**Kick-off: 750 W servo motor for the drive-set range**

An automation brand sells matched drive-and-motor sets to builders of small CNC routers and packaging machines. It has the drive and needs an AC servo motor to go with it, made by us under its label. Volume is 30,000 a year.

**Performance**
- 750 W: 2.39 N m continuous at 3000 rpm, 7.17 N m in short peaks, both directions.
- Continuous duty in 40 °C air without a fan, bolted to a metal machine plate.
- Shaft loads: 392 N radial, 32 mm from the mounting face, and 147 N axial, either way. Bearings must last 10,000 h at rated speed with both.
- Smooth at creep speed; ripple shows in a router's cut.

**What it must fit**
- Machine side: 80 mm square flange, 70 h7 spigot 3 mm high, four M6 screws on a 90 mm circle, put in from behind the flange.
- Shaft: 19 h6, 35 mm out from the mounting face, 6 × 6 × 25 key, M6 thread in the end.
- Drive: 220 V single-phase supply, 3.5 A continuous and 10.5 A peak per phase. It reads 2,500 lines per turn, an index and commutation signals, at 5 V.
- Two leads with latching plugs, at least 400 mm long, each to stand a 60 N pull.

**Limits**
- No more than 170 mm behind the mounting face, including the bend of the leads.
- The body passes a 90 mm square opening centred on the shaft; the cable outlet may reach 60 mm from the axis.
- Mass up to 3.3 kg.
- IP65, the plugs excepted.

**Cost and factory**
- Works cost: 60 US dollars with leads.
- The factory builds small electric motors. There is money for one new progressive press tool, and no labour for winding by hand.

## Design

**What the numbers ask for**

Power fixes little by itself; torque fixes the size. With no fan I plan on an air-gap shear of about 14 kPa. A rotor 43 mm across the magnets and 58.8 mm long gives that at rated torque: 2.39 / (2π × 0.0215² × 0.0588) = 14 kPa. It fits an 80 mm body with room for copper, so the drive can be direct, with no gears.

The shaft load sets the bearings. With bearing centres 12 and 106.5 mm behind the mounting face, the span is 94.5 mm and the overhang 44 mm. The front bearing carries 392 × 138.5 / 94.5 = 575 N, the rear one 183 N.

**Coils, poles and the drive's limits**

A distributed winding makes smooth torque, but its end turns stand out about 20 mm at each end. Coils wound on single teeth stay within 9 mm. The difference would take the motor from 151 mm to about 173 mm, past the limit. Tooth coils can also be needle-wound in place, which suits a factory with no labour for hand winding. So I use twelve teeth.

Ten poles would use the copper better than eight (winding factor 0.933 against 0.866), but with tiles of the same length they need 20 magnets where eight need 16. The cost aim decides for eight. Twelve slots and eight poles cog 24 times a turn, every 15°, so I offset the two magnet rows by half of that, 7.5°. The same rotor sheet does it: its locating tongue lies off a pole, and the second pack goes on turned over.

Turns per tooth sit between two limits. At 45 turns of 0.65 mm copper, four coils in series, I estimate 0.86 N m/A cold and 0.78 hot. Rated torque then takes 2.39 / 0.78 = 3.1 A and the peak 9.2 A. With 35 turns the continuous current would be 3.9 A, over the drive's 3.5 A. With 60 turns the back EMF at 3000 rpm would be about 208 V, leaving almost nothing of a 220 V supply; 45 turns give 156 V.

There is one press tool, so stator and rotor sheets must come from one strip. The 37 mm rotor sheet is cut from the metal inside the 44 mm stator bore. The die also interlocks the sheets, so packs leave the press whole. Crowned NdFeB tiles are bonded on and wrapped with aramid thread, leaving 0.4 mm of running gap.

Each slot gets a polyester liner with lips behind the tooth tips and a moulded wedge that closes the mouth, for 2.5 mm of creepage to the iron. A ring-shaped board on the rear end joins the coils and forms the star point, so nobody ties off leads by hand.

**A body that lets the mounting screws past**

The M6 screws come from behind the flange, so their 10 mm heads and the driver need a free lane at each corner. A die-cast pot with its own flange would save a joint, but 1° of draft over 98 mm is 1.7 mm a side, all to be bored out. An extruded 6063 housing has no draft, and the corner channels and cooling grooves come free along its length. The channel floors lie 39.5 mm from the axis, which clears the heads by 0.5 mm; the channel walls clear them by 0.3 mm. Steel of the same section would add 0.54 kg and bring the motor to about 3.4 kg, over the limit.

Flange and rear shield are A380 die castings, centred in the housing by turned lips with O-rings. Four long M4 bolts run from notches in the flange, through open ports in the profile, into the shield. This avoids eight short screws and tapped holes in the housing. At 2 kN each they hold 8,000 × 0.15 × 0.037 = 44 N m by friction against a 7.17 N m peak. The aluminium grows more than the bolts and adds up to 1.7 kN to each when hot.

The stator is shrunk in, 0.1 mm tight. Warming by 75 K costs 74 × 11e-6 × 75 = 0.06 mm of that, so retaining compound goes in too. Peak torque loads its joint with only 194 N over 13,700 mm², or 0.014 MPa.

**Shaft and bearings**

The shaft must be 20 mm behind the 19 mm output. A thin 6804 bearing would fit, but at about 4 kN rating it lasts only some 1,000 h. A 6004 is rated near 9.4 kN. With 147 N of forward pull and 60 N of preload, its equivalent load is 0.56 × 575 + 1.8 × 207 = 695 N, and (9,400 / 695)³ gives 2,470 million turns, or 13,700 h. It locates the shaft both ways, between shoulders and circlips. The rear 6202 slides in its bore against a wave washer, which takes up the 0.08 mm by which the aluminium outgrows the shaft.

**Encoder and leads**

The encoder is bought: an optical unit with its own bearings, a hollow hub and a spring tether. A bare disc and reader would cost less, but would need their gap set on every motor. The hub has no key, so each motor is phased on the bench: direct current pulls the rotor to its zero, the hub is turned to the index and tightened, and the tether's slots trim the rest.

Leads leaving through the rear would need about 25 mm for their bend: 151 + 25 = 176 mm, too long. They leave forward through a moulded hood on top of the encoder cover. One rubber moulding seals the hood and both 6.2 mm jackets. In front of it, hood and clamp close on each jacket with two ribs that bite 0.4 mm. Inside, the phases plug into the connection board through a window in the shield, and the earth core is screwed to bare metal. The earth core has the most slack, so it comes taut last.

**Assembly and service**

The stator is wound, connected, tested and varnished, then goes into the housing heated to 200 °C. The rotor follows from the front with the flange already on it, then the shield, the bolts, the shaft seal and the encoder. The leads arrive as one tested set on the loose cover and are plugged in before it closes. Two notches in its foot let a screwdriver lift it off again. A rubber band holds the coiled leads for shipping, and a plastic cap covers the shaft.

**Check against the brief**

- Rated 2.39 N m at 3000 rpm, peak 7.17 N m, within 3.5 and 10.5 A: 3.1 and 9.2 A by estimate; to be tested.
- Continuous duty at 40 °C: I expect about 80 W of loss and a case near 95 °C, against an encoder rated to 120 °C; to be tested.
- Shaft loads and 10,000 h: met by calculation for fatigue, 13,700 h at the front bearing; the life of its grease in a 95 °C case isn't shown, and has to be worked out for a chosen grease, then tested.
- Smoothness: to be tested.
- Flange, spigot, shaft, key and thread: met, with 80 mm square and 6.5 mm holes on 90 mm; spigot 69.97 to 70.00 mm, 3 mm high; shaft 18.987 to 19.000 mm, 35 mm out; 6 × 6 × 25 key and M6 thread. Room for the screw heads is open, see below.
- Drive signals: met by the bought encoder, with 2,500 lines, an index and 8-pole commutation at 5 V.
- Leads: met, about 460 mm for power and 510 mm for the encoder, with plugs, against 400 mm. The 60 N pull is to be tested.
- Length: met, 151 mm of 170 mm, with the leads bending forward.
- Envelope: met, 80 mm square against 90 mm, with a label and a warning sign on top, each 0.1 mm thick; the outlet reaches 50.2 mm from the axis, of 60 mm allowed.
- Mass: met, 2.9 kg of 3.3 kg.
- IP65 without plugs: to be tested.
- 60 dollars at 30,000 a year: not costed; parts, leads and labour have to be priced at that volume before release. The shared strip, eight poles, the extruded housing and the four through bolts serve it.

Some weak spots are still open. At the loose end of its tolerances the hot stator is held by its compound alone; the fit must be tighter, or the compound's hot strength proved. A rearward push above the 60 N preload can shift the shaft by whatever play the circlips leave; circlips of graded thickness must take that up. The hot bolt heads press their cast seats with about 3,700 / 24 = 154 MPa, close to the alloy's yield, so they need hardened washers in wider, deeper notches, and bolt tension after heat cycles needs testing. The 0.3 mm beside the M6 heads leaves little for the profile's tolerance and no room for washers, so the channels' walls and floors must be set back. There is no temperature sensor; the drive's overload trip must protect the winding, which the buyer has yet to confirm.

**A case too hot to touch**

At 95 °C the case burns a hand within a second. So a yellow hot-surface sign, a triangle of 20 mm side, is stuck on top of the housing in front of the label. The fitting instructions, still to be written, must have the machine builder guard it wherever a hand can reach it, and the buyer must be asked to pass that duty on.

design.py (build123d, millimetres) builds the pieces and their assembly, and ends with product, the parts list, where each made piece names the folder of its shop programs. Its other words: bodies: what moves as one, the first standing still; joins: how the copies of a body hold; joints: a tree, each at 0 in the pose drawn; loose: taken away before the rest moves; flexible: thin and springy; order: each copy with the way it comes from, and how far; show: about six seconds of the product at work; stands: false if it is held, hung or bolted down; mounted: what a wall, door or bench holds; in_place: wound, tied or threaded where it sits; carries: the load of its use; yearly: how many are made in a year; spec: the ratings, loads, sizes and flows of such a product; drives: what moves each axis; tools: tool points with their payload; harnesses: wires and cables with their ends, holds and runs, cut to length; tolerances: datums, sizes and fits that matter, by piece. Part 1 of 2:

FILE: design.py
"""AC servo motor, 80 mm flange, 750 W: 2.39 N m at 3000 rpm, twelve slots, eight poles, optical encoder.

Round pieces are built along their own z, which is the product's +x; their y is up.
A station (..._AT) is a distance along the shaft from the mounting face, negative toward the rear.
"""
import math

from build123d import *


# Standard face: IEC 60072 style flange 80, spigot 70 h7, holes on 90; shaft 19 h6 with a DIN 6885 key
FRAME = 80
HALF = FRAME / 2
FLANGE_T, FLANGE_CORNER = 8, 6.5
SPIGOT_D, SPIGOT_H = 69.98, 3
MOUNT_CIRCLE, MOUNT_D = 90, 6.5
OUTPUT_D, OUTPUT_L, OUTPUT_SHOULDER_AT = 18.99, 35, 4.5  # a hub with a 1 mm chamfer stops 0.9 short of the spigot
KEY_W, KEY_L, KEY_AT, KEYWAY_W, KEYWAY_FLOOR = 6, 25, 19.5, 5.96, 6  # keyway P9
END_THREAD, END_THREAD_L, END_DRILL_L = 6, 10, 14
KEY_ANGLE = -30

# Shop sizes
LEAD_IN = 0.5
STOCK, CAST_R = 0.4, 0.6  # on the turned faces of die castings, and in their inside corners
DRAFT_OUT, DRAFT_IN, DRAFT_LONG, DRAFT_PLASTIC = 1.5, 3, 1, 1
PITCH = {3: 0.5, 4: 0.7, 6: 1}
TAP_DRILL = {size: size - pitch for size, pitch in PITCH.items()}
M3_CLEAR = 3.4

# Housing
HOUSING_L = 98
SIDE_HALF, TOP_SHORT, CHANNEL_R = 26.5, 24, 39.5  # the corner channels clear the heads of M6 mounting screws
GROOVE_W, GROOVE_PITCH, GROOVE_R = 3, 4.8, 0.7
SIDE_GROOVE_FIRST, SIDE_GROOVE_DEPTHS = 8.2, (1.5, 2.7, 3.7, 3.7)
TOP_GROOVE_FIRST, TOP_GROOVE_DEPTH = 14.6, 2.7
SHALLOW_GROOVE = 0.75  # beside a tie bolt, and in the channels' walls
WALL_GROOVES, LEDGE_GROOVE, WALL_GROOVE_W = (33.6, 37.2), 31.2, 2
BOLT_CIRCLE, BOLT_ANGLE, BOLT_HOLE, BOLT_L = 84, 57.5, 4.3, 109.5  # the bolts run through to the rear shield
BOLT_PORT, BOLT_PORT_SLIT = 5, 3  # open along the corner channels; 0.5 round the bolt takes up the profile's tolerance
BOLT_COUNTERSINK = 5  # leads the bolt into the rear shield
BOLT_SHANK, BOLT_THREAD_L = 3.55, 14  # class 10.9, tightened to 2 kN; the hot housing adds up to 1.7 kN
CAP_HEADS = {3: (5.5, 2.5), 4: (7, 3)}  # ISO 4762: head, socket
EXTRUDED_BORE, INSULATOR_BORE, STATOR_BORE = 72, 73, 74
REGISTER_D, REGISTER_L, LIP_L, LIP_BORE, PILOT_PLAY = 74.5, 5, 4.5, 69, 0.04
CORD, RING_GROOVE_W, RING_LAND, JOINT_RING_D, COVER_RING_D = 1.5, 2, 1, 72, 67  # O-rings
SHIELD_AT = -FLANGE_T - HOUSING_L

# Front flange
POCKET_R0, POCKET_R1, POCKET_DEPTH, POCKET_CORNER, RIB_W = 21, 31, 4, 1.8, 6
NOTCH_W, NOTCH_DEPTH = 8.4, 4.7  # the bolt heads stay under the mounting face on their cast seats
SEAL_D, SEAL_W, SEAL_AT = 35, 7, 2.5
WEB_BORE, FLANGE_WEB, HUB_R, HUB_END_AT = 31, 3.5, 25, -23
BACK_RIB_W, BACK_RIB_AT = 2.5, -11

# Bearings and their rings (bore, inner ring, outside, width)
FRONT_BEARING, REAR_BEARING, BALL_D = (20, 27, 42, 12), (15, 21.4, 35, 11), 6
FRONT_BEARING_AT, REAR_BEARING_AT = -6, -101  # front faces
SHOULDER_AT = FRONT_BEARING_AT - FRONT_BEARING[3]
BORE_CLIP_T, BORE_CLIP_GROOVE, BORE_CLIP_SLOT = 1.75, 44.5, 1.85  # DIN 472
SHAFT_CLIP_T, SHAFT_CLIP_GROOVE, SHAFT_CLIP_SLOT = 1.2, 19, 1.3  # DIN 471
WAVE_OD, WAVE_ID, WAVE_T, WAVE_H = 34.6, 29, 0.4, 1.7  # as fitted, with 60 N of preload
WAVE_FREE_H = 3
WAVE_AT = REAR_BEARING_AT - REAR_BEARING[3] - WAVE_H

# Stator
SLOTS, SHEET_T, SHEETS, STACK_AT = 12, 0.35, 168, -31
STACK_L = SHEETS * SHEET_T
STACK_MID, STACK_END = STACK_AT - STACK_L / 2, STACK_AT - STACK_L
STATOR_D, GAP_D = STATOR_BORE + 0.1, 44  # shrink fit; 0.04 of it is left at 100 C
# The teeth carry 1.65 T cold and 1.5 T hot. Rated load loses 56 W in the copper, 14 in the iron and 10 in seal and bearings,
# which brings the case to 95 C on its test plate at 40 C
TOOTH_W, YOKE, SLOT_MOUTH, TIP_EDGE, TIP_ROOT, TIP_CORNER, SLOT_CORNER = 6.2, 4, 2.4, 23, 24.3, 0.5, 0.75
SLOT_FLOOR = STATOR_BORE / 2 - YOKE
INTERLOCK_D, INTERLOCK_H, INTERLOCK_FIT = 1.6, 0.2, 0.01  # half-sheared: the die presses each into the pit of the sheet before
PEG_R, PEG_HOLE, PEG_D, PEG_L, POST_D = 34.4, 2, 1.9, 2.5, 3
# Liner and wedge close each slot: 2.5 of creepage or more from the coil to the iron, at the tooth tips and at the stack's ends
LINER_T, LINER_OVER, LINER_LIP = 0.25, 2.5, 2.25
WEDGE_BACK, WEDGE_EDGE = 24.85, 0.5
SADDLE_CORNER, INSULATOR_H, INSULATOR_WALL, INSULATOR_INNER, INSULATOR_R = 1, 9, 1.4, 33.5, 36
SADDLE_H = LINER_OVER + SADDLE_CORNER
CHEEK_FROM, CHEEK_W, CHEEK_H = 22.2, 8, 6.5
# 45 turns a tooth and four coils in series: 0.86 N m/A cold and 0.78 hot, 52 V at 1000 rpm, 2.9 ohm between lines
# The layers nest, and step up toward the yoke (layers, turns in each), which leaves the winding needle a lane of 2.1
WIRE_D, COIL_STEPS, COIL_FROM = 0.7, ((3, 2), (4, 3), (5, 3), (6, 2)), 24.9
COIL_START, COIL_FINISH = (32.1, 2), (30.9, -7.1)  # the two leads: along the tooth, across it
BOARD_OD, BOARD_ID, BOARD_T, LEAD_HOLE, PHASE_HOLE = 73, 45, 1.6, 0.9, 1.4
POST_ANGLE = 30
# The phase header is soldered to the loose board and its pins are clipped, which leaves them 2.6 clear of the coil's lowest step
HEADER_R, HEADER_ANGLE, HEADER_H, HEADER_PIN, CLIPPED = 25.6, 180, 12.8, 1.2, 1
BOARD_AT = STACK_END - INSULATOR_H - BOARD_T

# Rotor
POLES, SKEW = 8, 7.5
CORE_BORE, CORE_D, CORE_FIT = 22, 37, 0.04
POLE_RIB_W, POLE_RIB_H = 1, 0.7
CORE_INTERLOCK_CIRCLE = 29
MAGNET_T, MAGNET_EDGE, MAGNET_ARC, WRAP_T, BOND = 3, 1, 41, 0.1, 0.03
MAGNET_L = 29  # each row lies against its balance ring; 0.8 between the rows takes up the tolerance of magnets and packs
TONGUE_W, TONGUE_R, CORE_KEYWAY_W, CORE_KEYWAY_FLOOR = 3.9, 9.8, 4, 9.6
BALANCE_D, BALANCE_T, BALANCE_CIRCLE, BALANCE_HOLE = 41, 4, 33, 3
BALANCE_BORE = CORE_BORE - 0.03  # 0.07 tight, of which the brass loses 0.02 when hot
COLLAR_D, REAR_SHOULDER_D, NECK_D, STUB_D, SEAT_FIT = 25, 19, 12, 7.98, 0.005
COLLAR_END_AT, CORE_SEAT_END_AT = STACK_AT + BALANCE_T, STACK_END - BALANCE_T - 1
NECK_AT, STUB_AT, STUB_END_AT = -113, -119, -131
STUB_THREAD, STUB_THREAD_L, STUB_DRILL_L = 3, 8, 10.5
RELIEF_W, RELIEF_DEPTH, SEAT_LEAD, SHOULDER_LEAD, SEAT_LEAD_ANGLE = 1.3, 0.3, 0.3, 0.1, 20

# Rear shield
SHIELD_T = 8
COVER_PILOT_D, COVER_PILOT_L, SHIELD_WEB, SHIELD_BORE, REAR_HUB_R = 69.5, 4, 4.5, 26, 20.5
PLUG_WINDOW = [(22, 9, 1.5), (29, 9, 2), (32, 4, 2)]  # half of it, round the phase plug and its latch
EARTH_R, EARTH_ANGLE, LUG_TURN = 27, 140, -100
LUG_D, LUG_HOLE, LUG_T, LUG_L, BARREL_D, BARREL_L = 8, 4.3, 0.75, 11, 3.3, 4.8
LOCK_RINGS, LOCK_T = {3: (3.4, 6.2), 4: (4.4, 7.6)}, {3: 0.8, 4: 0.9}  # DIN 127 B
COVER_AT = SHIELD_AT - SHIELD_T
ENCODER_AT = COVER_AT - COVER_PILOT_L

# Encoder
ENCODER_D, ENCODER_GAP, ENCODER_L, ENCODER_HUB_D, ENCODER_BORE, HUB_FLOOR = 38, 2, 27, 14, 8, 3
ENCODER_ANGLE, HUB_HEXAGON, HUB_HEXAGON_L = -120, 11, 2.3
TETHER_CIRCLE, TETHER_T, TETHER_W, TETHER_TRIM = 46, 0.4, 8, 15  # trim: degrees each way
SOCKET_AT, SOCKET_R, SOCKET_L, SOCKET_W, SOCKET_DEPTH = -141, 17, 20.4, 4.6, 3.2

# Encoder cover
BODY_L = 151
COVER_L = BODY_L + COVER_AT
COVER_D, COVER_WALL, COVER_EDGE, FOOT_T, FOOT_INSET, FOOT_BLEND = 73, 2.5, 1.5, 4, 0.5, 4.5
COVER_SCREW_CIRCLE, COVER_SCREW_ANGLE = 82, 30
PAD_W, PAD_R, PAD_EDGE = 34, 38, 0.6
WINDOW_L, WINDOW_W, WINDOW_X = 11, 16, -3.5  # from the hood's middle
PAD_THREAD_L, PAD_DRILL_L, PAD_RIB_W, PAD_RIB_DEPTH = 5.5, 7, 6, 9  # blind, so that no water follows a screw in
BOLT_RELIEF_D, BOLT_RELIEF_DEPTH = 4.6, 1
PRY_X, PRY_W, PRY_REACH, PRY_DEPTH = 15, 6, 2.5, 1.2  # two notches for a screwdriver, outside the O-ring

# Cable hood
HOOD_AT, HOOD_L, HOOD_W, HOOD_H, HOOD_TOP_W, HOOD_SIDE_H, HOOD_WALL, HOOD_EDGE = -132, 22, 33, 11, 17, 8, 2, 0.7
HOOD_SCREW_X, HOOD_SCREW_Y, HOOD_SEAT_H, HOOD_COUNTERBORE = 12, 24.6, 4.2, 6.1
CABLE_D, CABLE_PITCH, CABLE_H, HOOD_HOLE = 6.2, 8.2, 4.6, 6.6
# The hood's screws close hood and clamp on both jackets: two ribs bite 0.4 all round, for a pull of 60 N
JAW_L, JAW_W, JAW_GAP, JAW_PLAY, JAW_EAR, JAW_EAR_H, JAW_RIBS, JAW_BITE = 4.5, 15.8, 0.3, 0.1, 1.2, 2.8, (1.6, 2.9), 0.4
GASKET_T, GASKET_FITTED, GROMMET_L, GROMMET_BORE, GROMMET_SQUEEZE, GROMMET_SHOULDER = 1.5, 1.2, 4.5, 5.6, 0.2, 1
HOOD_FOOT_D, GASKET_HOLE = 5, 5.2
HOOD_Z = HALF + PAD_R + GASKET_FITTED

# Shaft cap and label
CAP_L, CAP_WALL, CAP_GRIP, CAP_DRAFT = 31, 1, 0.25, 0.5  # the cap stretches by 1.3% at its closed end
CAP_SEAM_W, CAP_RELIEF, CAP_RIM, CAP_PIP = 0.5, 0.15, 1.2, 2  # a fine rib opposite the key; the end is sunk between its rim and the gate
LABEL_L, LABEL_W, LABEL_T, LABEL_AT = 42, 24, 0.1, -54
SIGN_W, SIGN_AT = 20, -21  # the hot-surface sign, as thick as the label and in front of it: the case reaches 95 C

# Plugs, 4.2 mm pitch: where the wires leave each, and the way that its contacts point
PIN_PITCH, SILO, PLUG_WALL = 4.2, 3.6, 0.7
POWER_PLUG_L, POWER_SILO_L, SIGNAL_PLUG_L, SIGNAL_SILO_L = 13, 10, 19, 7
MARKER_D, MARKER_L, BOOT_D, BOOT_L, JACKET_IN = 4, 10, 10.4, 12, 6  # the jacket ends inside its shrink sleeve
POWER_PLUG_AT, POWER_PLUG_WAY = (-81.5, 20, 112.5), (-0.88, -0.05, 0.47)
SIGNAL_PLUG_AT, SIGNAL_PLUG_WAY = (-82, 30, 96), (-0.95, 0.25, 0.19)

# The leads, about 0.5 m long, lie coiled on the motor
BAND_AT, BAND_TURN, BAND_TILT, BAND_W, BAND_T = (-30.5, 9.5, 90.8), 4, 21, 7, 1
STRAND_PITCH, STRAND_STAGGER = 6.4, 0.6  # the strands lie in one row in the band
SLEEVE_L = 12  # a thin shrink sleeve, caught in the clamp, keeps each lead from kinking; the grommet seals on the bare jacket behind it
JACKET_PAST = 2  # each jacket runs through clamp and grommet, and ends so far behind
# Each pass: its place in the band, counted from the near side, and its slant (across, up)
POWER_PASSES = [(3, 0, -0.25), (1, -0.35, -0.1), (5, -0.1, -0.1)]
SIGNAL_PASSES = [(4, 0.15, -0.05), (2, -1, 0.05), (6, 0.15, 0.1)]
# Each stretch before, between and after the passes: its length, and points that the packer leads it through.
POWER_COIL = [[82.5, [-85, 2, 82], [-55, 6, 87]],
              [182, [4, 24, 78], [-2, 54, 78], [-40, 56, 82], [-60, 26, 85]],
              [110, [-10, -12, 85], [12, -2, 87], [2, 18, 91]],
              [39]]
SIGNAL_COIL = [[82, [-90, 5, 93], [-58, 8, 96]],
               [202, [-4, 34, 90], [-6, 66, 90], [-44, 74, 90], [-62, 40, 88]],
               [140, [-8, -20, 91], [18, -4, 95], [6, 26, 98]],
               [47]]


def slope(length, degrees):
    return length * math.tan(math.radians(degrees))


def turned(point, degrees):
    """A corner (x, y, ...) turned about the origin."""
    c, s = math.cos(math.radians(degrees)), math.sin(math.radians(degrees))
    return (point[0] * c - point[1] * s, point[0] * s + point[1] * c, *point[2:])


def on_circle(diameter, count, first=0):
    return [turned((diameter / 2, 0), first + 360 * k / count) for k in range(count)]


def both_sides(upper):
    return upper + [(c[0], -c[1], *c[2:]) for c in reversed(upper)]


def pin_places(columns, rows):
    return [((c - (columns - 1) / 2) * PIN_PITCH, (r - (rows - 1) / 2) * PIN_PITCH) for r in range(rows) for c in range(columns)]


def outline(corners, plane=Plane.XY):
    """A closed sketch through corners (x, y) or (x, y, radius)."""
    with BuildSketch(plane) as sketch:
        with BuildLine():
            Polyline(*[c[:2] for c in corners], close=True)
        make_face()
        for x, y, radius in (c for c in corners if len(c) == 3):
            fillet(sketch.vertices().sort_by_distance((x, y, 0))[0], radius)
    return sketch.sketch


def half_section(corners):
    """Corners (radius, z) of a piece that is revolved about z."""
    return outline(corners, Plane.XZ)


def to_radius(contour, radius):
    """A turned contour closed to the axis or to a radius outside the piece."""
    return half_section([(radius, contour[0][1]), *contour, (radius, contour[-1][1])])


def body_corners(inset=0, inside=0.8):
    """The square with a channel at each corner that housing, shield and cover share."""
    half, side, short = HALF - inset, SIDE_HALF - inset, TOP_SHORT - inset
    floor = (CHANNEL_R - inset) * math.sqrt(2)
    upper = [(half, side, 0.8), (floor - side, side, inside), (side, floor - side, inside), (side, half, 0.8),
             (-short, half, 0.8), (-short, floor - short, inside), (side - floor, side, inside), (-half, side, 0.8)]
    return upper + [turned(c, 180) for c in upper]


def pilot_contour(diameter, length, ring_d, face, way):
    """A lip that centres the next piece, from its tip to the face at its root, and its O-ring groove."""
    r = (diameter - PILOT_PLAY) / 2
    near, far = face + way * RING_LAND, face + way * (RING_LAND + RING_GROOVE_W)
    tip = face + way * length
    return [(r - LEAD_IN, tip), (r, tip - way * LEAD_IN), (r, far), (ring_d / 2, far), (ring_d / 2, near), (r, near), (r, face)]


def cast_boss(radius, tip, root):
    """The half section of a round boss as cast: drafted, and rounded into the face that it stands on."""
    wide, under = radius + slope(abs(tip - root), DRAFT_IN), root - math.copysign(STOCK, tip - root)
    return to_radius([(radius, tip), (wide, root, CAST_R), (wide + CAST_R + 0.1, root), (wide + CAST_R + 0.1, under)], 0)


# ---------------------------------------------------------------- case

def housing_section():
    """The extruded profile."""
    with BuildSketch() as section:
        add(outline(body_corners()))
        for turn in (0, 180):
            with Locations(Rot(0, 0, turn)):
                for side in (1, -1):
                    for k, depth in enumerate(SIDE_GROOVE_DEPTHS):
                        depth = SHALLOW_GROOVE if (side, k) == (-1, 3) else depth
                        with Locations((HALF, side * (SIDE_GROOVE_FIRST + k * GROOVE_PITCH))):
                            RectangleRounded(2 * depth, GROOVE_W, GROOVE_R, mode=Mode.SUBTRACT)
                    for k in range(2):
                        depth = SHALLOW_GROOVE if (side, k) == (1, 1) else TOP_GROOVE_DEPTH
                        with Locations((side * (TOP_GROOVE_FIRST + k * GROOVE_PITCH), HALF)):
                            RectangleRounded(GROOVE_W, 2 * depth, GROOVE_R, mode=Mode.SUBTRACT)
                with Locations(*[(-TOP_SHORT, y) for y in WALL_GROOVES]):
                    RectangleRounded(2 * SHALLOW_GROOVE, WALL_GROOVE_W, GROOVE_R, mode=Mode.SUBTRACT)
        Circle(EXTRUDED_BORE / 2, mode=Mode.SUBTRACT)
        with PolarLocations(0, 4):
            with Locations((SIDE_HALF, LEDGE_GROOVE)):
                RectangleRounded(2 * SHALLOW_GROOVE, WALL_GROOVE_W, GROOVE_R, mode=Mode.SUBTRACT)
            with Locations(turned((BOLT_CIRCLE / 2, 0), BOLT_ANGLE)):
                Circle(BOLT_PORT / 2, mode=Mode.SUBTRACT)
                Rectangle(BOLT_PORT, BOLT_PORT_SLIT, align=(Align.MIN, Align.CENTER), mode=Mode.SUBTRACT)
        ports = on_circle(BOLT_CIRCLE, 4, BOLT_ANGLE)
        lips = [v for k, port in enumerate(ports) for v in section.vertices()
                if math.dist((v.X, v.Y), port) < BOLT_PORT and math.isclose(abs(turned((v.X - port[0], v.Y - port[1]), -90 * k)[1]), BOLT_PORT_SLIT / 2)]
        fillet(lips, 0.4)
    return section.sketch


STATOR_STOP = STACK_AT - SHIELD_AT
REGISTER = [(REGISTER_D / 2 + 0.4, 0), (REGISTER_D / 2, 0.8), (REGISTER_D / 2, REGISTER_L)]
HOUSING_REAR_BORE = [*REGISTER, (STATOR_BORE / 2, REGISTER_L + 1), (STATOR_BORE / 2, STATOR_STOP),
                     (INSULATOR_BORE / 2, STATOR_STOP), (INSULATOR_BORE / 2, HOUSING_L - REGISTER_L + 1)]
HOUSING_FRONT_BORE = [(r, HOUSING_L - z) for r, z in REGISTER]


def make_housing():
    """z = 0 is the rear end."""
    with BuildPart() as housing:
        extrude(housing_section(), HOUSING_L, dir=(0, 0, 1))
        revolve(to_radius(HOUSING_REAR_BORE, 0), Axis.Z, mode=Mode.SUBTRACT)
        revolve(to_radius(HOUSING_FRONT_BORE, 0), Axis.Z, mode=Mode.SUBTRACT)
    return housing.part


SEAL_FLOOR = SEAL_AT - SEAL_W
FLANGE_SPIGOT = [(SPIGOT_D / 2 - 0.3, SPIGOT_H), (SPIGOT_D / 2, SPIGOT_H - 0.3), (SPIGOT_D / 2, 0)]
FLANGE_LIP = pilot_contour(REGISTER_D, LIP_L, JOINT_RING_D, -FLANGE_T, -1)
FLANGE_SEAL_BORE = [(SEAL_D / 2 + 0.3, SPIGOT_H), (SEAL_D / 2, SPIGOT_H - 0.8), (SEAL_D / 2, SEAL_FLOOR),
                    (WEB_BORE / 2, SEAL_FLOOR), (WEB_BORE / 2, FRONT_BEARING_AT - 1)]
FLANGE_BEARING_BORE = [(FRONT_BEARING[2] / 2 + LEAD_IN, HUB_END_AT), (FRONT_BEARING[2] / 2, HUB_END_AT + 1), (FRONT_BEARING[2] / 2, FRONT_BEARING_AT)]


def flange_casting():
    back, lip_tip, floor = -FLANGE_T - STOCK, -FLANGE_T - LIP_L, SPIGOT_H - POCKET_DEPTH - FLANGE_WEB
    spigot, lip, seal, seat = SPIGOT_D / 2 + STOCK, REGISTER_D / 2 + STOCK, SEAL_D / 2 - STOCK, FRONT_BEARING[2] / 2 - STOCK
    with BuildPart() as casting:
        with BuildSketch(Plane.XY.offset(back)):
            RectangleRounded(FRAME, FRAME, FLANGE_CORNER)
        extrude(amount=FLANGE_T + 2 * STOCK, taper=DRAFT_OUT)
        # spigot in front, lip behind
        revolve(cast_boss(spigot, SPIGOT_H, STOCK), Axis.Z)
        revolve(cast_boss(lip, lip_tip, back), Axis.Z)
        # room for the end windings, the bearing hub in it, and four ribs
        revolve(to_radius([(HUB_R, HUB_END_AT), (HUB_R + slope(lip_tip - HUB_END_AT, DRAFT_IN), lip_tip)], 0), Axis.Z)
        revolve(half_section([(HUB_R + slope(lip_tip - HUB_END_AT, DRAFT_IN), lip_tip), (HUB_R + slope(floor - HUB_END_AT, DRAFT_IN), floor, 1.5),
                              (LIP_BORE / 2 - slope(floor - lip_tip, DRAFT_IN), floor, 1.5), (LIP_BORE / 2, lip_tip)]), Axis.Z, mode=Mode.SUBTRACT)
        with BuildSketch(Plane.XY.offset(floor + 1)):
            with PolarLocations((HUB_R + LIP_BORE / 2) / 2, 4, 45):
                Rectangle(LIP_BORE / 2 - HUB_R + 2, BACK_RIB_W + 1)
        extrude(amount=BACK_RIB_AT - floor - 1, taper=DRAFT_IN)
        fillet(casting.edges(Select.NEW), CAST_R)
        # cored bore
        revolve(to_radius([(seal, SPIGOT_H), (seal - slope(SEAL_W, DRAFT_IN), SEAL_FLOOR + STOCK, CAST_R), (WEB_BORE / 2 - STOCK, SEAL_FLOOR + STOCK),
                           (WEB_BORE / 2 - STOCK - 0.15, FRONT_BEARING_AT - STOCK), (seat - STOCK, FRONT_BEARING_AT - STOCK, CAST_R), (seat + 0.15, HUB_END_AT)], 0),
                Axis.Z, mode=Mode.SUBTRACT)
        # four pockets between diagonal ribs
        with BuildSketch(Plane.XY.offset(SPIGOT_H)) as pockets:
            Circle(POCKET_R1)
            Circle(POCKET_R0, mode=Mode.SUBTRACT)
            for angle in (45, -45):
                Rectangle(FRAME, RIB_W, rotation=angle, mode=Mode.SUBTRACT)
            fillet([v for v in pockets.vertices() if abs(v.Y) > 1], POCKET_CORNER)
        extrude(amount=-POCKET_DEPTH, taper=2 * DRAFT_IN, mode=Mode.SUBTRACT)
        fillet(casting.edges().filter_by_position(Axis.Z, SPIGOT_H - POCKET_DEPTH - 0.1, SPIGOT_H - POCKET_DEPTH + 0.1), 0.9)
        fillet([e for e in casting.edges().group_by(Axis.Z)[-1] if POCKET_R0 - 1 < math.hypot((e @ 0.5).X, (e @ 0.5).Y) < POCKET_R1 + 1], 0.6)
        # notches for the bolt heads, each open to one edge
        with BuildSketch(Plane.XY.offset(STOCK)):
            x, y = turned((BOLT_CIRCLE / 2, 0), BOLT_ANGLE)
            with PolarLocations(0, 4):
                with Locations((x, y + NOTCH_W / 2)):
                    SlotCenterToCenter(NOTCH_W, NOTCH_W, rotation=90)
        extrude(amount=-NOTCH_DEPTH - STOCK, taper=DRAFT_IN, mode=Mode.SUBTRACT)
        # mounting holes, cored small
        with BuildSketch(Plane.XY.offset(STOCK)):
            with PolarLocations(MOUNT_CIRCLE / 2, 4, 45):
                Circle(MOUNT_D / 2 - 0.25)
        extrude(amount=-FLANGE_T - 2, taper=DRAFT_IN, mode=Mode.SUBTRACT)
    return casting.part


def make_front_flange():
    """z = 0 is the mounting face."""
    with BuildPart() as flange:
        add(flange_casting())
        revolve(to_radius(FLANGE_SPIGOT, FRAME), Axis.Z, mode=Mode.SUBTRACT)
        revolve(to_radius(FLANGE_LIP, FRAME), Axis.Z, mode=Mode.SUBTRACT)
        revolve(to_radius(FLANGE_SEAL_BORE, 0), Axis.Z, mode=Mode.SUBTRACT)
        revolve(to_radius(FLANGE_BEARING_BORE, 0), Axis.Z, mode=Mode.SUBTRACT)
        with Locations((0, 0, SHOULDER_AT - BORE_CLIP_T + BORE_CLIP_SLOT / 2)):
            Cylinder(BORE_CLIP_GROOVE / 2, BORE_CLIP_SLOT, mode=Mode.SUBTRACT)
        with PolarLocations(MOUNT_CIRCLE / 2, 4, 45):
            Hole(MOUNT_D / 2)
        with PolarLocations(BOLT_CIRCLE / 2, 4, BOLT_ANGLE):
            Hole(BOLT_HOLE / 2)
    return flange.part


TETHER_SCREWS = on_circle(TETHER_CIRCLE, 2, ENCODER_ANGLE)
SHIELD_BACK = -SHIELD_T - COVER_PILOT_L
SHIELD_FLOOR = SHIELD_BACK + SHIELD_WEB
REAR_HUB_TOP = REAR_BEARING_AT - SHIELD_AT + 1
SHIELD_LIP = pilot_contour(REGISTER_D, LIP_L, JOINT_RING_D, 0, 1)
SHIELD_PILOT = pilot_contour(COVER_PILOT_D, COVER_PILOT_L, COVER_RING_D, -SHIELD_T, -1)
SHIELD_BEARING_BORE = [(REAR_BEARING[2] / 2 + LEAD_IN, REAR_HUB_TOP), (REAR_BEARING[2] / 2 + 0.01, REAR_HUB_TOP - 1),
                       (REAR_BEARING[2] / 2 + 0.01, WAVE_AT - SHIELD_AT)]  # H7: the outer ring slides


def shield_casting():
    back, lip, pilot, seat = SHIELD_BACK - STOCK, REGISTER_D / 2 + STOCK, COVER_PILOT_D / 2 + STOCK, REAR_BEARING[2] / 2 - STOCK
    hub_at_lip, seat_floor = REAR_HUB_R + slope(REAR_HUB_TOP - LIP_L, DRAFT_IN), WAVE_AT - SHIELD_AT + STOCK
    with BuildPart() as casting:
        with BuildSketch(Plane.XY.offset(STOCK)):
            add(outline(body_corners()))
        extrude(amount=-SHIELD_T - 2 * STOCK, taper=DRAFT_OUT)
        # lip for the housing, pilot for the cover, bearing hub and the room round it
        revolve(cast_boss(lip, LIP_L, STOCK), Axis.Z)
        revolve(cast_boss(pilot, back, -SHIELD_T - STOCK), Axis.Z)
        revolve(to_radius([(REAR_HUB_R, REAR_HUB_TOP), (hub_at_lip, LIP_L)], 0), Axis.Z)
        revolve(half_section([(hub_at_lip, LIP_L), (hub_at_lip + slope(LIP_L - SHIELD_FLOOR, DRAFT_IN), SHIELD_FLOOR, 1), (LIP_BORE / 2 - 2, SHIELD_FLOOR, 1),
                              (LIP_BORE / 2 - LEAD_IN, SHIELD_FLOOR + 2.5, 1.5), (LIP_BORE / 2, LIP_L)]), Axis.Z, mode=Mode.SUBTRACT)
        revolve(to_radius([(seat + 0.15, REAR_HUB_TOP), (seat - STOCK, seat_floor, CAST_R), (SHIELD_BORE / 2 + 0.3, seat_floor), (SHIELD_BORE / 2, back)], 0),
                Axis.Z, mode=Mode.SUBTRACT)
        # window for the phase plug
        with BuildSketch(Plane.XY.offset(SHIELD_FLOOR + LEAD_IN)):
            add(outline([turned(c, HEADER_ANGLE) for c in both_sides(PLUG_WINDOW)[::-1]]))
        extrude(amount=-SHIELD_WEB - 1, taper=DRAFT_IN, mode=Mode.SUBTRACT)
    return casting.part


def make_rear_shield():
    """z = 0 lies on the housing's end."""
    with BuildPart() as shield:
        add(shield_casting())
        split(bisect_by=Plane.XY.offset(SHIELD_BACK))
        revolve(to_radius(SHIELD_LIP, FRAME), Axis.Z, mode=Mode.SUBTRACT)
        revolve(to_radius(SHIELD_PILOT, FRAME), Axis.Z, mode=Mode.SUBTRACT)
        revolve(to_radius(SHIELD_BEARING_BORE, 0), Axis.Z, mode=Mode.SUBTRACT)
        with PolarLocations(BOLT_CIRCLE / 2, 4, BOLT_ANGLE):
            CounterSinkHole(4 / 2, BOLT_COUNTERSINK / 2, SHIELD_T, 90)
        with Locations(turned((EARTH_R, 0), EARTH_ANGLE)):
            Hole(4 / 2)
        with Locations(*on_circle(COVER_SCREW_CIRCLE, 4, COVER_SCREW_ANGLE), *TETHER_SCREWS):
            Hole(3 / 2)
    return shield.part


COVER_MOUTH = [(COVER_PILOT_D / 2 + 0.4, 0), (COVER_PILOT_D / 2, -0.8), (COVER_PILOT_D / 2, -COVER_PILOT_L - LEAD_IN)]
COVER_ROOM = [(COVER_PILOT_D / 2 - STOCK, STOCK), (COVER_PILOT_D / 2 - STOCK - slope(COVER_L, DRAFT_OUT), COVER_WALL - COVER_L, 1.5)]
PAD_PLANE = Plane((0, PAD_R, HOOD_AT - COVER_AT), x_dir=(0, 0, 1), z_dir=(0, 1, 0))


def pad_prism(height):
    """The pad's plan, with its draft, from the axis upward."""
    wide = PAD_W / 2 + slope(COVER_L, DRAFT_LONG)
    with BuildPart() as pad:
        extrude(outline([(-wide, 0), (-PAD_W / 2, -COVER_L), (PAD_W / 2, -COVER_L), (wide, 0)], Plane.XZ), height, dir=(0, 1, 0))
    return pad.part


def cover_window():
    with BuildPart() as window:
        with BuildSketch(PAD_PLANE):
            with Locations((WINDOW_X, 0)):
                RectangleRounded(WINDOW_L, WINDOW_W, 2)
        extrude(amount=-7, taper=DRAFT_IN)
    return window.part


def foot_reliefs():
    """Room for the tie bolts' tips, and the two pry notches."""
    with BuildPart() as reliefs:
        with BuildSketch(Plane.XY.offset(STOCK)):
            with PolarLocations(BOLT_CIRCLE / 2, 4, BOLT_ANGLE):
                Circle(BOLT_RELIEF_D / 2)
        extrude(amount=-BOLT_RELIEF_DEPTH - STOCK, taper=2 * DRAFT_IN)
        with BuildSketch(Plane.XY.offset(STOCK)):
            with PolarLocations(0, 2):
                with Locations((PRY_X, HALF - FOOT_INSET)):
                    RectangleRounded(PRY_W, 2 * PRY_REACH, 1)
        extrude(amount=-PRY_DEPTH - STOCK, taper=2 * DRAFT_IN)
    return reliefs.part


def cover_room():
    """The hollow, less a rib under each pair of hood screws."""
    rib_end = HOOD_AT - COVER_AT + (HOOD_SCREW_X + PAD_RIB_W) / 2
    with BuildPart() as room:
        revolve(to_radius(COVER_ROOM, 0), Axis.Z)
        with BuildSketch(Plane.XY.offset(-COVER_L)):
            with Locations((-HOOD_SCREW_Y / 2, PAD_R), (HOOD_SCREW_Y / 2, PAD_R)):
                flare = 2 * slope(COVER_L + rib_end, DRAFT_OUT)
                SlotOverall(2 * PAD_RIB_DEPTH + flare, PAD_RIB_W + flare, rotation=90)
        extrude(amount=COVER_L + rib_end, taper=DRAFT_OUT, mode=Mode.SUBTRACT)
    return room.part


def cover_casting():
    with BuildPart() as casting:
        # drum and the pad for the hood
        revolve(to_radius([(COVER_D / 2 + slope(COVER_L, DRAFT_LONG), 0), (COVER_D / 2, -COVER_L)], 0), Axis.Z)
        add(pad_prism(PAD_R))
        fillet([e for e in casting.edges().filter_by_position(Axis.Z, COVER_WALL - COVER_L, -FOOT_T) if PAD_R - 10 < e.center().Y < PAD_R - 1], 3)
        fillet([e for e in casting.edges().group_by(Axis.Z)[0] if e.center().Y < PAD_R - 0.1], COVER_EDGE)
        fillet([e for e in casting.edges().group_by(Axis.Y)[-1] if e.center().Z < -FOOT_T], PAD_EDGE)
        # foot
        with BuildSketch(Plane.XY.offset(STOCK)):
            add(outline(body_corners(FOOT_INSET, FOOT_BLEND)))
        extrude(amount=-FOOT_T - STOCK, taper=DRAFT_IN)
        fillet(casting.edges(Select.NEW), CAST_R)
        add(foot_reliefs(), mode=Mode.SUBTRACT)
        add(cover_room(), mode=Mode.SUBTRACT)
        add(cover_window(), mode=Mode.SUBTRACT)
    return casting.part


def make_encoder_cover():
    """z = 0 lies on the rear shield."""
    with BuildPart() as cover:
        add(cover_casting())
        split(bisect_by=Plane.XY, keep=Keep.BOTTOM)
        revolve(to_radius(COVER_MOUTH, 0), Axis.Z, mode=Mode.SUBTRACT)
        with PolarLocations(COVER_SCREW_CIRCLE / 2, 4, COVER_SCREW_ANGLE):
            Hole(M3_CLEAR / 2)
        with Locations(PAD_PLANE):
            with GridLocations(HOOD_SCREW_X, HOOD_SCREW_Y, 2, 2):
                CounterBoreHole(TAP_DRILL[3] / 2, 3 / 2, PAD_THREAD_L, PAD_DRILL_L)
    return cover.part


ROOM_W, ROOM_H = HOOD_TOP_W, HOOD_H - HOOD_WALL
JAW_X = HOOD_L / 2 - JAW_L
GROMMET_X = JAW_X - GROMMET_L


def round_both_leads(contour):
    """A contour (radius, x) revolved about each lead."""
    with BuildPart() as way:
        revolve(to_radius(contour, 0), Axis.Z)
    with BuildPart() as ways:
        with Locations(*[Pos(0, side * CABLE_PITCH / 2, CABLE_H) * Rot(0, 90, 0) for side in (1, -1)]):
            add(way.part)
    return ways.part


def jaw_grooves():
    """Half in the hood and half in the clamp: two ribs for each jacket, and a flared mouth."""
    r = CABLE_D / 2
    ribs = [(radius, JAW_X + rib + x) for rib in JAW_RIBS for radius, x in ((r, -0.6), (r - JAW_BITE, -0.3), (r - JAW_BITE, 0.3), (r, 0.6))]
    return round_both_leads([(r, JAW_X - LEAD_IN), *ribs, (r, HOOD_L / 2 - 0.7), (HOOD_HOLE / 2, HOOD_L / 2)])


def jaw_block(play, height):
    """The clamp's outside, or with play its seat in the hood. Its two ears bear on the back of the hood's front wall."""
    with BuildPart() as block:
        with BuildSketch():
            with Locations((JAW_X - 4 * play, 0)):
                Rectangle(JAW_L + 8 * play, JAW_W + 2 * play, align=(Align.MIN, Align.CENTER))
        extrude(amount=height, taper=DRAFT_PLASTIC)
        with BuildSketch():
            with Locations((JAW_X - play, 0)):
                Rectangle(JAW_L - HOOD_WALL + 1.5 * play, JAW_W + 2 * (JAW_EAR + play), align=(Align.MIN, Align.CENTER))
        extrude(amount=JAW_EAR_H, taper=DRAFT_PLASTIC)
    return block.part


def hood_room():
    """The hood's hollow, from the rear: a way for the wires, the grommet's pocket and the clamp's seat; a pocket between the screws on each side."""
    with BuildPart() as room:
        with BuildSketch():
            with Locations((HOOD_WALL - HOOD_L / 2, 0)):
                RectangleRounded(WINDOW_L + 2, ROOM_W - 2 * GROMMET_SHOULDER, 0.8, align=(Align.MIN, Align.CENTER))
            with Locations((GROMMET_X, 0)):
                RectangleRounded(GROMMET_L, ROOM_W, 0.4, align=(Align.MIN, Align.CENTER))
        extrude(amount=ROOM_H, taper=DRAFT_PLASTIC)
        add(jaw_block(JAW_PLAY, CABLE_H))
        add(jaw_grooves())
        with BuildSketch():
            with GridLocations(0, HOOD_SCREW_Y, 1, 2):
                Circle(HOOD_WALL)
        extrude(amount=HOOD_SIDE_H - 1.3, taper=DRAFT_PLASTIC)
    return room.part


def make_cable_hood():
    """Stands on z = 0; the leads leave toward +x."""
    with BuildPart() as hood:
        with BuildSketch():
            RectangleRounded(HOOD_L, HOOD_W, 1.2)
        extrude(amount=HOOD_H, taper=DRAFT_PLASTIC)
        for side in (1, -1):
            shoulder = [(side * HOOD_TOP_W / 2, HOOD_H), (side * HOOD_W / 2, HOOD_SIDE_H), (side * HOOD_W / 2, HOOD_H)]
            extrude(outline(shoulder, Plane.YZ), HOOD_L, both=True, mode=Mode.SUBTRACT)
        fillet(hood.edges().filter_by_position(Axis.Z, HOOD_SIDE_H - 0.1, HOOD_H + 0.1), HOOD_EDGE)
        add(hood_room(), mode=Mode.SUBTRACT)
        with BuildSketch(Plane.XY.offset(HOOD_H)):
            with GridLocations(HOOD_SCREW_X, HOOD_SCREW_Y, 2, 2):
                Circle(HOOD_COUNTERBORE / 2 + 0.05)
        extrude(amount=HOOD_SEAT_H - HOOD_H, taper=DRAFT_PLASTIC, mode=Mode.SUBTRACT)
        # four feet stand on the pad, through the gasket, and set its squeeze
        with BuildSketch():
            with GridLocations(HOOD_SCREW_X, HOOD_SCREW_Y, 2, 2):
                Circle(HOOD_FOOT_D / 2)
        extrude(amount=-GASKET_FITTED, taper=DRAFT_PLASTIC)
        with GridLocations(HOOD_SCREW_X, HOOD_SCREW_Y, 2, 2):
            Hole(M3_CLEAR / 2)
    return hood.part


def make_cable_clamp():
    """The lower jaw for both leads; it stands on the gasket, at z = 0."""
    with BuildPart() as clamp:
        add(jaw_block(0, CABLE_H - JAW_GAP))
        add(jaw_grooves(), mode=Mode.SUBTRACT)
    return clamp.part


def grommet_bores():
    """Tight on the jackets, with a lead-in on the clamp's side."""
    r = GROMMET_BORE / 2
    return Pos(0, 0, GASKET_FITTED) * round_both_leads([(r, GROMMET_X), (r, JAW_X - 0.8), (r + LEAD_IN, JAW_X), (r + LEAD_IN, HOOD_L)])


def make_outlet_seal():
    """The hood's gasket with both grommets on it, drawn unsqueezed; z = 0 lies on the cover's pad."""
    with BuildPart() as seal:
        with BuildSketch():
            RectangleRounded(HOOD_L, HOOD_W, 1.2)
            with Locations((WINDOW_X, 0)):
                RectangleRounded(WINDOW_L, WINDOW_W, 2, mode=Mode.SUBTRACT)
            with GridLocations(HOOD_SCREW_X, HOOD_SCREW_Y, 2, 2):
                Circle(GASKET_HOLE / 2, mode=Mode.SUBTRACT)
        extrude(amount=GASKET_T)
        with BuildSketch(Plane.XY.offset(GASKET_FITTED)):
            with Locations((GROMMET_X + GROMMET_L / 2, 0)):
                RectangleRounded(GROMMET_L, ROOM_W + 2 * GROMMET_SQUEEZE, 0.8)
        extrude(amount=ROOM_H + GROMMET_SQUEEZE, taper=DRAFT_PLASTIC)
        add(grommet_bores(), mode=Mode.SUBTRACT)
    return seal.part


def make_tie_bolt():
    """Longer than any stock screw; the thread is rolled up from the shank."""
    with BuildPart() as bolt:
        add(make_cap_screw(4, BOLT_L))
        revolve(to_radius([(BOLT_SHANK / 2, 0, 0.2), (BOLT_SHANK / 2, BOLT_THREAD_L - BOLT_L)], 4), Axis.Z, mode=Mode.SUBTRACT)
    return bolt.part


def make_label():
    with BuildPart() as label:
        with BuildSketch():
            RectangleRounded(LABEL_L, LABEL_W, 1.5)
        extrude(amount=LABEL_T)
    return label.part


def make_hot_sign():
    """Only the yellow film is drawn: the housing's black paint, round it and in its openings, stands for the black print."""
    height, bends = SIGN_W * math.sqrt(3) / 2, [(-0.4, 0), (0.4, 1.6), (-0.4, 3.2), (0.4, 4.8)]
    wave = outline([(x + 0.45, y) for x, y in bends] + [(x - 0.45, y) for x, y in reversed(bends)])
    with BuildPart() as sign:
        with BuildSketch():
            add(outline([(-SIGN_W / 2, -height / 2, 1), (SIGN_W / 2, -height / 2, 1), (0, height / 2, 1)]))
            with Locations((0, -5.8)):
                Rectangle(10, 1.2, mode=Mode.SUBTRACT)
            with Locations((-2.8, -4.2), (0, -4.2), (2.8, -4.2)):
                add(wave, mode=Mode.SUBTRACT)
        extrude(amount=LABEL_T)
    return sign.part


# ---------------------------------------------------------------- stator

HALF_SLOT = 180 / SLOTS


def on_flank(along, off=0):
    """A point on the tooth's flank above the slot that lies on +x, or off it into the slot."""
    return turned((along, -TOOTH_W / 2 - off), HALF_SLOT)


def slot_corner(off=0):
    """Where that flank meets the slot's floor."""
    a = math.radians(HALF_SLOT)
    return (*on_flank((SLOT_FLOOR - off - (TOOTH_W / 2 + off) * math.sin(a)) / math.cos(a), off), SLOT_CORNER - off)


TIP_SLOPE = math.degrees(math.atan2(on_flank(TIP_ROOT)[1] - SLOT_MOUTH / 2, on_flank(TIP_ROOT)[0] - TIP_EDGE))


def on_tip(along, off=0):
    """A point on the back of that tooth's tip, from its root toward the slot's mouth, or off it into the slot."""
    return tuple(a + b for a, b in zip(on_flank(TIP_ROOT), turned((-along, -off), TIP_SLOPE)))


def tip_corner(off=0):
    """Where the tip meets the flank."""
    return (*on_tip(slope(off, (TIP_SLOPE - HALF_SLOT) / 2), off), TIP_CORNER - off)


SLOT_OUTLINE = both_sides([(GAP_D / 2 - 1, SLOT_MOUTH / 2, 0.3), (TIP_EDGE, SLOT_MOUTH / 2, 0.3), tip_corner(), slot_corner()])
STATOR_INTERLOCKS = [place for k, place in enumerate(on_circle(2 * PEG_R, SLOTS)) if k % 3]
HEADER_PINS = [turned((HEADER_R, y), HEADER_ANGLE) for _, y in pin_places(1, 3)]


def lamination(sketch, interlocks, end):
    """A sheet with its interlocks on +z. A pack's end sheet is pierced there instead, which parts it from the pack before."""
    with BuildPart() as sheet:
        extrude(sketch, SHEET_T, dir=(0, 0, 1))
        with BuildSketch():
            with Locations(*interlocks):
                Circle(INTERLOCK_D / 2)
        extrude(amount=SHEET_T if end else INTERLOCK_H, mode=Mode.SUBTRACT)
        if not end:
            with BuildSketch(Plane.XY.offset(SHEET_T)):
                with Locations(*interlocks):
                    Circle((INTERLOCK_D + INTERLOCK_FIT) / 2)
            extrude(amount=INTERLOCK_H)
    return sheet.part


def make_stator_sheet(end=False):
    with BuildSketch() as blank:
        Circle(STATOR_D / 2)
        Circle(GAP_D / 2, mode=Mode.SUBTRACT)
        slot = outline(SLOT_OUTLINE)
        with PolarLocations(0, SLOTS, HALF_SLOT):
            add(slot, mode=Mode.SUBTRACT)
        with PolarLocations(PEG_R, 4):
            Circle(PEG_HOLE / 2, mode=Mode.SUBTRACT)
    return lamination(blank.sketch, STATOR_INTERLOCKS, end)


def make_stator_end_sheet():
    return make_stator_sheet(end=True)


LINER_L = STACK_L + 2 * LINER_OVER


def make_slot_liner():
    """A folded film in the slot that lies on +x, with a lip behind each tooth tip; z = 0 is its middle."""
    outside, inside = (both_sides([on_tip(LINER_LIP, off), tip_corner(off), slot_corner(off)]) for off in (0, LINER_T))
    with BuildPart() as liner:
        extrude(outline(outside + inside[::-1]), LINER_L / 2, both=True)
    return liner.part


def make_slot_wedge():
    """Slides in on the liner's lips after winding, and shuts the slot's mouth; z = 0 is its middle."""
    x, y = on_tip(LINER_LIP, LINER_T)
    shoulder = (WEDGE_BACK - WEDGE_EDGE, y + slope(WEDGE_BACK - WEDGE_EDGE - x, TIP_SLOPE))
    with BuildPart() as wedge:
        extrude(outline(both_sides([(x, y), shoulder, (WEDGE_BACK, shoulder[1] + slope(WEDGE_EDGE, DRAFT_IN))])), LINER_L / 2, both=True)
        nose = [(x, 4 * LEAD_IN - LINER_L / 2), (x + 1.5 * LEAD_IN, -LINER_L / 2), (x, -LINER_L / 2)]
        extrude(outline(nose, Plane.XZ), TOOTH_W, both=True, mode=Mode.SUBTRACT)
    return wedge.part


def saddle_pockets():
    """They core the insulator's saddles from the stack's side."""
    with BuildPart() as pockets:
        with BuildSketch():
            with PolarLocations((TIP_ROOT + SLOT_FLOOR) / 2, SLOTS):
                RectangleRounded(SLOT_FLOOR - TIP_ROOT - 1, TOOTH_W - 2 * INSULATOR_WALL, 0.5)
        extrude(amount=SADDLE_H - INSULATOR_WALL, taper=DRAFT_PLASTIC)
    return pockets.part


def make_end_insulator():
    """z = 0 lies on the stack's end."""
    lean, inner = slope(INSULATOR_H, DRAFT_PLASTIC), INSULATOR_INNER
    top = TOOTH_W / 2 - slope(SADDLE_H, DRAFT_PLASTIC)
    wing = TIP_ROOT - (CHEEK_W - TOOTH_W) / 2 / slope(1, TIP_SLOPE - HALF_SLOT)
    with BuildPart() as tooth:
        # the saddle that the coil is wound over, and the cheek that keeps it out of the bore and backs the liners' lips
        saddle = [(-TOOTH_W / 2, 0), (TOOTH_W / 2, 0), (top, SADDLE_H, SADDLE_CORNER), (-top, SADDLE_H, SADDLE_CORNER)]
        extrude(outline(saddle, Plane.YZ.offset(CHEEK_FROM + 1)), inner - CHEEK_FROM - 0.5, dir=(1, 0, 0))
        loft([outline(both_sides([(TIP_ROOT - s, TOOTH_W / 2 - 0.05 - s), (wing - s, CHEEK_W / 2 - s, 0.3), (CHEEK_FROM + s, CHEEK_W / 2 - s, 0.3)]), Plane.XY.offset(z))
              for z, s in ((0, 0), (CHEEK_H, slope(CHEEK_H, DRAFT_PLASTIC)))])
    with BuildPart() as insulator:
        revolve(half_section([(inner, 0), (INSULATOR_R, 0), (INSULATOR_R - 0.05, INSULATOR_WALL), (inner + INSULATOR_WALL, INSULATOR_WALL),
                              (inner + INSULATOR_WALL - lean, INSULATOR_H), (inner + lean, INSULATOR_H)]), Axis.Z)
        with PolarLocations(0, SLOTS):
            add(tooth.part)
        add(saddle_pockets(), mode=Mode.SUBTRACT)
        # pegs into the stack; posts and pegs for the board
        with BuildSketch():
            with PolarLocations(PEG_R, 4):
                Circle(PEG_D / 2)
        extrude(amount=-PEG_L, taper=DRAFT_PLASTIC)
        with BuildSketch():
            with PolarLocations(PEG_R, 3, POST_ANGLE):
                Circle(POST_D / 2)
        extrude(amount=INSULATOR_H, taper=DRAFT_PLASTIC)
        with BuildSketch(Plane.XY.offset(INSULATOR_H)):
            with PolarLocations(PEG_R, 3, POST_ANGLE):
                Circle(PEG_D / 2)
        extrude(amount=BOARD_T, taper=DRAFT_PLASTIC)
    return insulator.part


def make_coil():
    """The winding on the tooth that lies on +x, with both leads; z = 0 is the stack's middle."""
    wide, long, along = TOOTH_W + 2 * LINER_T, STACK_L + 2 * SADDLE_H, COIL_FROM
    with BuildPart() as coil:
        for layers, turns in COIL_STEPS:
            build = WIRE_D * (1 + (layers - 1) * math.sqrt(3) / 2)
            with BuildSketch(Plane.YZ.offset(along)):
                RectangleRounded(wide + 2 * build, long + 2 * build, SADDLE_CORNER + build)
                RectangleRounded(wide, long, SADDLE_CORNER, mode=Mode.SUBTRACT)
            extrude(amount=turns * WIRE_D)
            along += turns * WIRE_D
        with BuildSketch(Plane.XY.offset(-long / 2)):
            with Locations(COIL_START, COIL_FINISH):
                Circle(WIRE_D / 2)
        extrude(amount=SADDLE_H - INSULATOR_H - BOARD_T - CLIPPED)
    return coil.part


def make_connection_board():
    with BuildPart() as board:
        with BuildSketch():
            Circle(BOARD_OD / 2)
            Circle(BOARD_ID / 2, mode=Mode.SUBTRACT)
            with PolarLocations(PEG_R, 3, POST_ANGLE):
                Circle(PEG_HOLE / 2, mode=Mode.SUBTRACT)
            with PolarLocations(0, SLOTS):
                with Locations(COIL_START, COIL_FINISH):
                    Circle(LEAD_HOLE / 2, mode=Mode.SUBTRACT)
            with Locations(*HEADER_PINS):
                Circle(PHASE_HOLE / 2, mode=Mode.SUBTRACT)
        extrude(amount=BOARD_T)
    return board.part


# ---------------------------------------------------------------- rotor

# The ground seats: diameter, station of the free end, station of the shoulder
OUTPUT_SEAT = (OUTPUT_D, OUTPUT_L, OUTPUT_SHOULDER_AT)
FRONT_SEAT = (FRONT_BEARING[0] + SEAT_FIT, OUTPUT_SHOULDER_AT, SHOULDER_AT)
CORE_SEAT = (CORE_BORE + CORE_FIT, CORE_SEAT_END_AT, COLLAR_END_AT)
REAR_SEAT = (REAR_BEARING[0] + SEAT_FIT, NECK_AT, REAR_BEARING_AT)
STUB_SEAT = (STUB_D, STUB_END_AT, STUB_AT)
GROUND_SEATS = [OUTPUT_SEAT, FRONT_SEAT, CORE_SEAT, REAR_SEAT, STUB_SEAT]
FRONT_STEPS = [OUTPUT_SEAT, FRONT_SEAT, (COLLAR_D, SHOULDER_AT, COLLAR_END_AT)]
REAR_STEPS = [STUB_SEAT, (NECK_D, STUB_AT, NECK_AT), REAR_SEAT, (REAR_SHOULDER_D, REAR_BEARING_AT, CORE_SEAT_END_AT), CORE_SEAT]
# Grooves (floor diameter, rear wall's station): a relief at each ground shoulder, and the circlip's
SHAFT_GROOVES = [(round(d - 2 * RELIEF_DEPTH, 1), shoulder - RELIEF_W * (end < shoulder)) for d, end, shoulder in GROUND_SEATS]
SHAFT_GROOVES.append((SHAFT_CLIP_GROOVE, FRONT_BEARING_AT + SHAFT_CLIP_T - SHAFT_CLIP_SLOT))

def seat_contour(seat):
    """A seat with the lead-in at its free end; the front seat's is small, as the driven hub stops against that end."""
    d, end, shoulder = seat
    lead = SHOULDER_LEAD if seat == FRONT_SEAT else SEAT_LEAD
    return [(d / 2 - lead, end), (d / 2, end + math.copysign(lead / slope(1, SEAT_LEAD_ANGLE), shoulder - end)), (d / 2, shoulder)]


def stepped(steps):
    return [point for seat in steps for point in seat_contour(seat)]


def make_shaft():
    """z = 0 is the mounting face; both keyways lie on +x."""
    with BuildPart() as shaft:
        revolve(to_radius(stepped(FRONT_STEPS) + stepped(REAR_STEPS)[::-1], 0), Axis.Z)
        for d, z in SHAFT_GROOVES:
            revolve(to_radius([(d / 2, z), (d / 2, z + RELIEF_W)], COLLAR_D), Axis.Z, mode=Mode.SUBTRACT)
        with BuildSketch(Plane.YZ.offset(KEYWAY_FLOOR)):
            with Locations((0, KEY_AT)):
                SlotCenterToCenter(KEY_L - KEY_W, KEYWAY_W, rotation=90)
        extrude(amount=KEY_W, mode=Mode.SUBTRACT)
        with BuildSketch(Plane.YZ.offset(CORE_KEYWAY_FLOOR)):
            with Locations((0, (STACK_AT + CORE_SEAT_END_AT) / 2)):
                SlotCenterToCenter(STACK_AT - CORE_SEAT_END_AT, CORE_KEYWAY_W, rotation=90)
        extrude(amount=KEY_W, mode=Mode.SUBTRACT)
        with Locations((0, 0, OUTPUT_L)):
            CounterBoreHole(TAP_DRILL[END_THREAD] / 2, END_THREAD / 2, END_THREAD_L, END_DRILL_L)
            CounterSinkHole(END_THREAD / 2, END_THREAD / 2 + 0.5, 2, 60)
        with Locations(Plane.XY.offset(STUB_END_AT).reverse()):
            CounterBoreHole(TAP_DRILL[STUB_THREAD] / 2, STUB_THREAD / 2, STUB_THREAD_L, STUB_DRILL_L)
            CounterSinkHole(STUB_THREAD / 2, STUB_THREAD / 2 + 0.5, 2, 60)
    return shaft.part


ROTOR_INTERLOCKS = on_circle(CORE_INTERLOCK_CIRCLE, POLES // 2, SKEW / 2 + 360 / POLES)


def rotor_blank():
    """The tongue lies half the skew off a pole, so the second pack, turned over, is offset by the whole."""
    with BuildSketch() as blank:
        Circle(CORE_D / 2)
        with PolarLocations(CORE_D / 2, POLES, SKEW / 2 + 180 / POLES):
            RectangleRounded(2 * POLE_RIB_H, POLE_RIB_W, 0.25)
        Circle(CORE_BORE / 2, mode=Mode.SUBTRACT)
        with Locations((TONGUE_R + TONGUE_W / 2, 0)):
            RectangleRounded(TONGUE_W, TONGUE_W, 0.3)
    return blank.sketch


def make_rotor_sheet(end=False):
    return lamination(rotor_blank(), ROTOR_INTERLOCKS, end)


def make_rotor_end_sheet():
    return make_rotor_sheet(end=True)


def make_magnet():
    """A crowned tile on +x."""
    inner, edge = CORE_D / 2 + BOND, CORE_D / 2 + MAGNET_EDGE
    with BuildPart() as magnet:
        with BuildSketch():
            with BuildLine():
                back = ThreePointArc(turned((inner, 0), MAGNET_ARC / 2), (inner, 0), turned((inner, 0), -MAGNET_ARC / 2))
                crown = ThreePointArc(turned((edge, 0), -MAGNET_ARC / 2), (CORE_D / 2 + MAGNET_T, 0), turned((edge, 0), MAGNET_ARC / 2))
                Line(back @ 1, crown @ 0)
                Line(crown @ 1, back @ 0)
            make_face()
        extrude(amount=MAGNET_L, dir=(0, 0, 1))
    return magnet.part


def tube(bore, outside, length):
    with BuildPart() as ring:
        with BuildSketch():
            Circle(outside / 2)
            Circle(bore / 2, mode=Mode.SUBTRACT)
        extrude(amount=length)
    return ring.part


def make_magnet_wrap():
    return tube(CORE_D + 2 * MAGNET_T, CORE_D + 2 * (MAGNET_T + WRAP_T), STACK_L)


def make_balance_ring():
    """Its holes take balancing putty."""
    with BuildPart() as ring:
        add(tube(BALANCE_BORE, BALANCE_D, BALANCE_T))
        chamfer(ring.edges().group_by(Axis.Z)[-1], LEAD_IN)
        with PolarLocations(BALANCE_CIRCLE / 2, POLES):
            Hole(BALANCE_HOLE / 2)
    return ring.part


def cap_body(wall):
    """The cap's hollow, or with its wall the outside; z = 0 lies on the shaft's end."""
    depth, r = CAP_L - CAP_WALL, (OUTPUT_D - CAP_GRIP) / 2 + wall
    flare, key_end = slope(depth, CAP_DRAFT), KEY_AT + KEY_L / 2 - OUTPUT_L
    with BuildPart() as body:
        revolve(to_radius([(r, wall, 0.2 + wall / 2), (r + flare + 0.02, -depth)], 0), Axis.Z)
        for z, room in ((-depth, flare + 0.1), (key_end + LEAD_IN + wall, 0.05)):  # the rib over the key
            with BuildSketch(Plane.XY.offset(z)):
                with Locations((KEYWAY_FLOOR + KEY_W / 2, 0)):
                    RectangleRounded(KEY_W + 2 * (wall + room), KEY_W + 2 * (wall + room), 0.4 + wall)
        loft()
    return body.part


def make_shaft_cap():
    r, mouth = (OUTPUT_D - CAP_GRIP) / 2 + CAP_WALL, CAP_WALL - CAP_L
    with BuildPart() as cap:
        add(cap_body(CAP_WALL))
        for z in (mouth, 0):
            with BuildSketch(Plane.XY.offset(z)):
                with Locations((CAP_SEAM_W / 2 - CAP_RELIEF - r - slope(CAP_WALL - z, CAP_DRAFT), 0)):
                    Circle(CAP_SEAM_W / 2)
        loft()
        with BuildSketch(Plane.XY.offset(CAP_WALL)):
            Circle(r - CAP_RIM)
            Circle(CAP_PIP / 2, mode=Mode.SUBTRACT)
        extrude(amount=-CAP_RELIEF, mode=Mode.SUBTRACT)
        add(cap_body(0), mode=Mode.SUBTRACT)
    return cap.part


# ---------------------------------------------------------------- bought parts

def ball_row(bearing, play=0):
    """The ring that the balls sweep."""
    bore, _, outside, width = bearing
    return Pos(0, 0, width / 2) * Torus((bore + outside) / 4, BALL_D / 2 + play, mode=Mode.PRIVATE)


def make_inner_ring(bearing):
    bore, inner, _, width = bearing
    with BuildPart() as ring:
        add(tube(bore, inner, width))
        chamfer(ring.edges().filter_by(GeomType.CIRCLE).group_by(SortBy.RADIUS)[0], 0.4)
        add(ball_row(bearing, 0.03), mode=Mode.SUBTRACT)
    return ring.part


def make_outer_ring(bearing):
    """With the balls and seals, which stand back from the faces."""
    _, inner, outside, width = bearing
    with BuildPart() as ring:
        add(tube(outside - 6, outside, width))
        chamfer(ring.edges().filter_by(GeomType.CIRCLE).group_by(SortBy.RADIUS)[-1], 0.4)
        with Locations((0, 0, 0.3)):
            add(tube(inner + 0.06, outside - 1, width - 0.6))
        add(ball_row(bearing))
    return ring.part


def make_cap_screw(d, length):
    head, socket = CAP_HEADS[d]
    with BuildPart() as screw:
        revolve(to_radius([(0.39 * d, -length), (d / 2, 0.12 * d - length), (d / 2, 0), (head / 2, 0), (head / 2, 0.9 * d), (0.45 * head, d)], 0), Axis.Z)
        with BuildSketch(Plane.XY.offset(d)):
            RegularPolygon(socket / 2, 6, major_radius=False)
        extrude(amount=-0.55 * d, mode=Mode.SUBTRACT)
    return screw.part
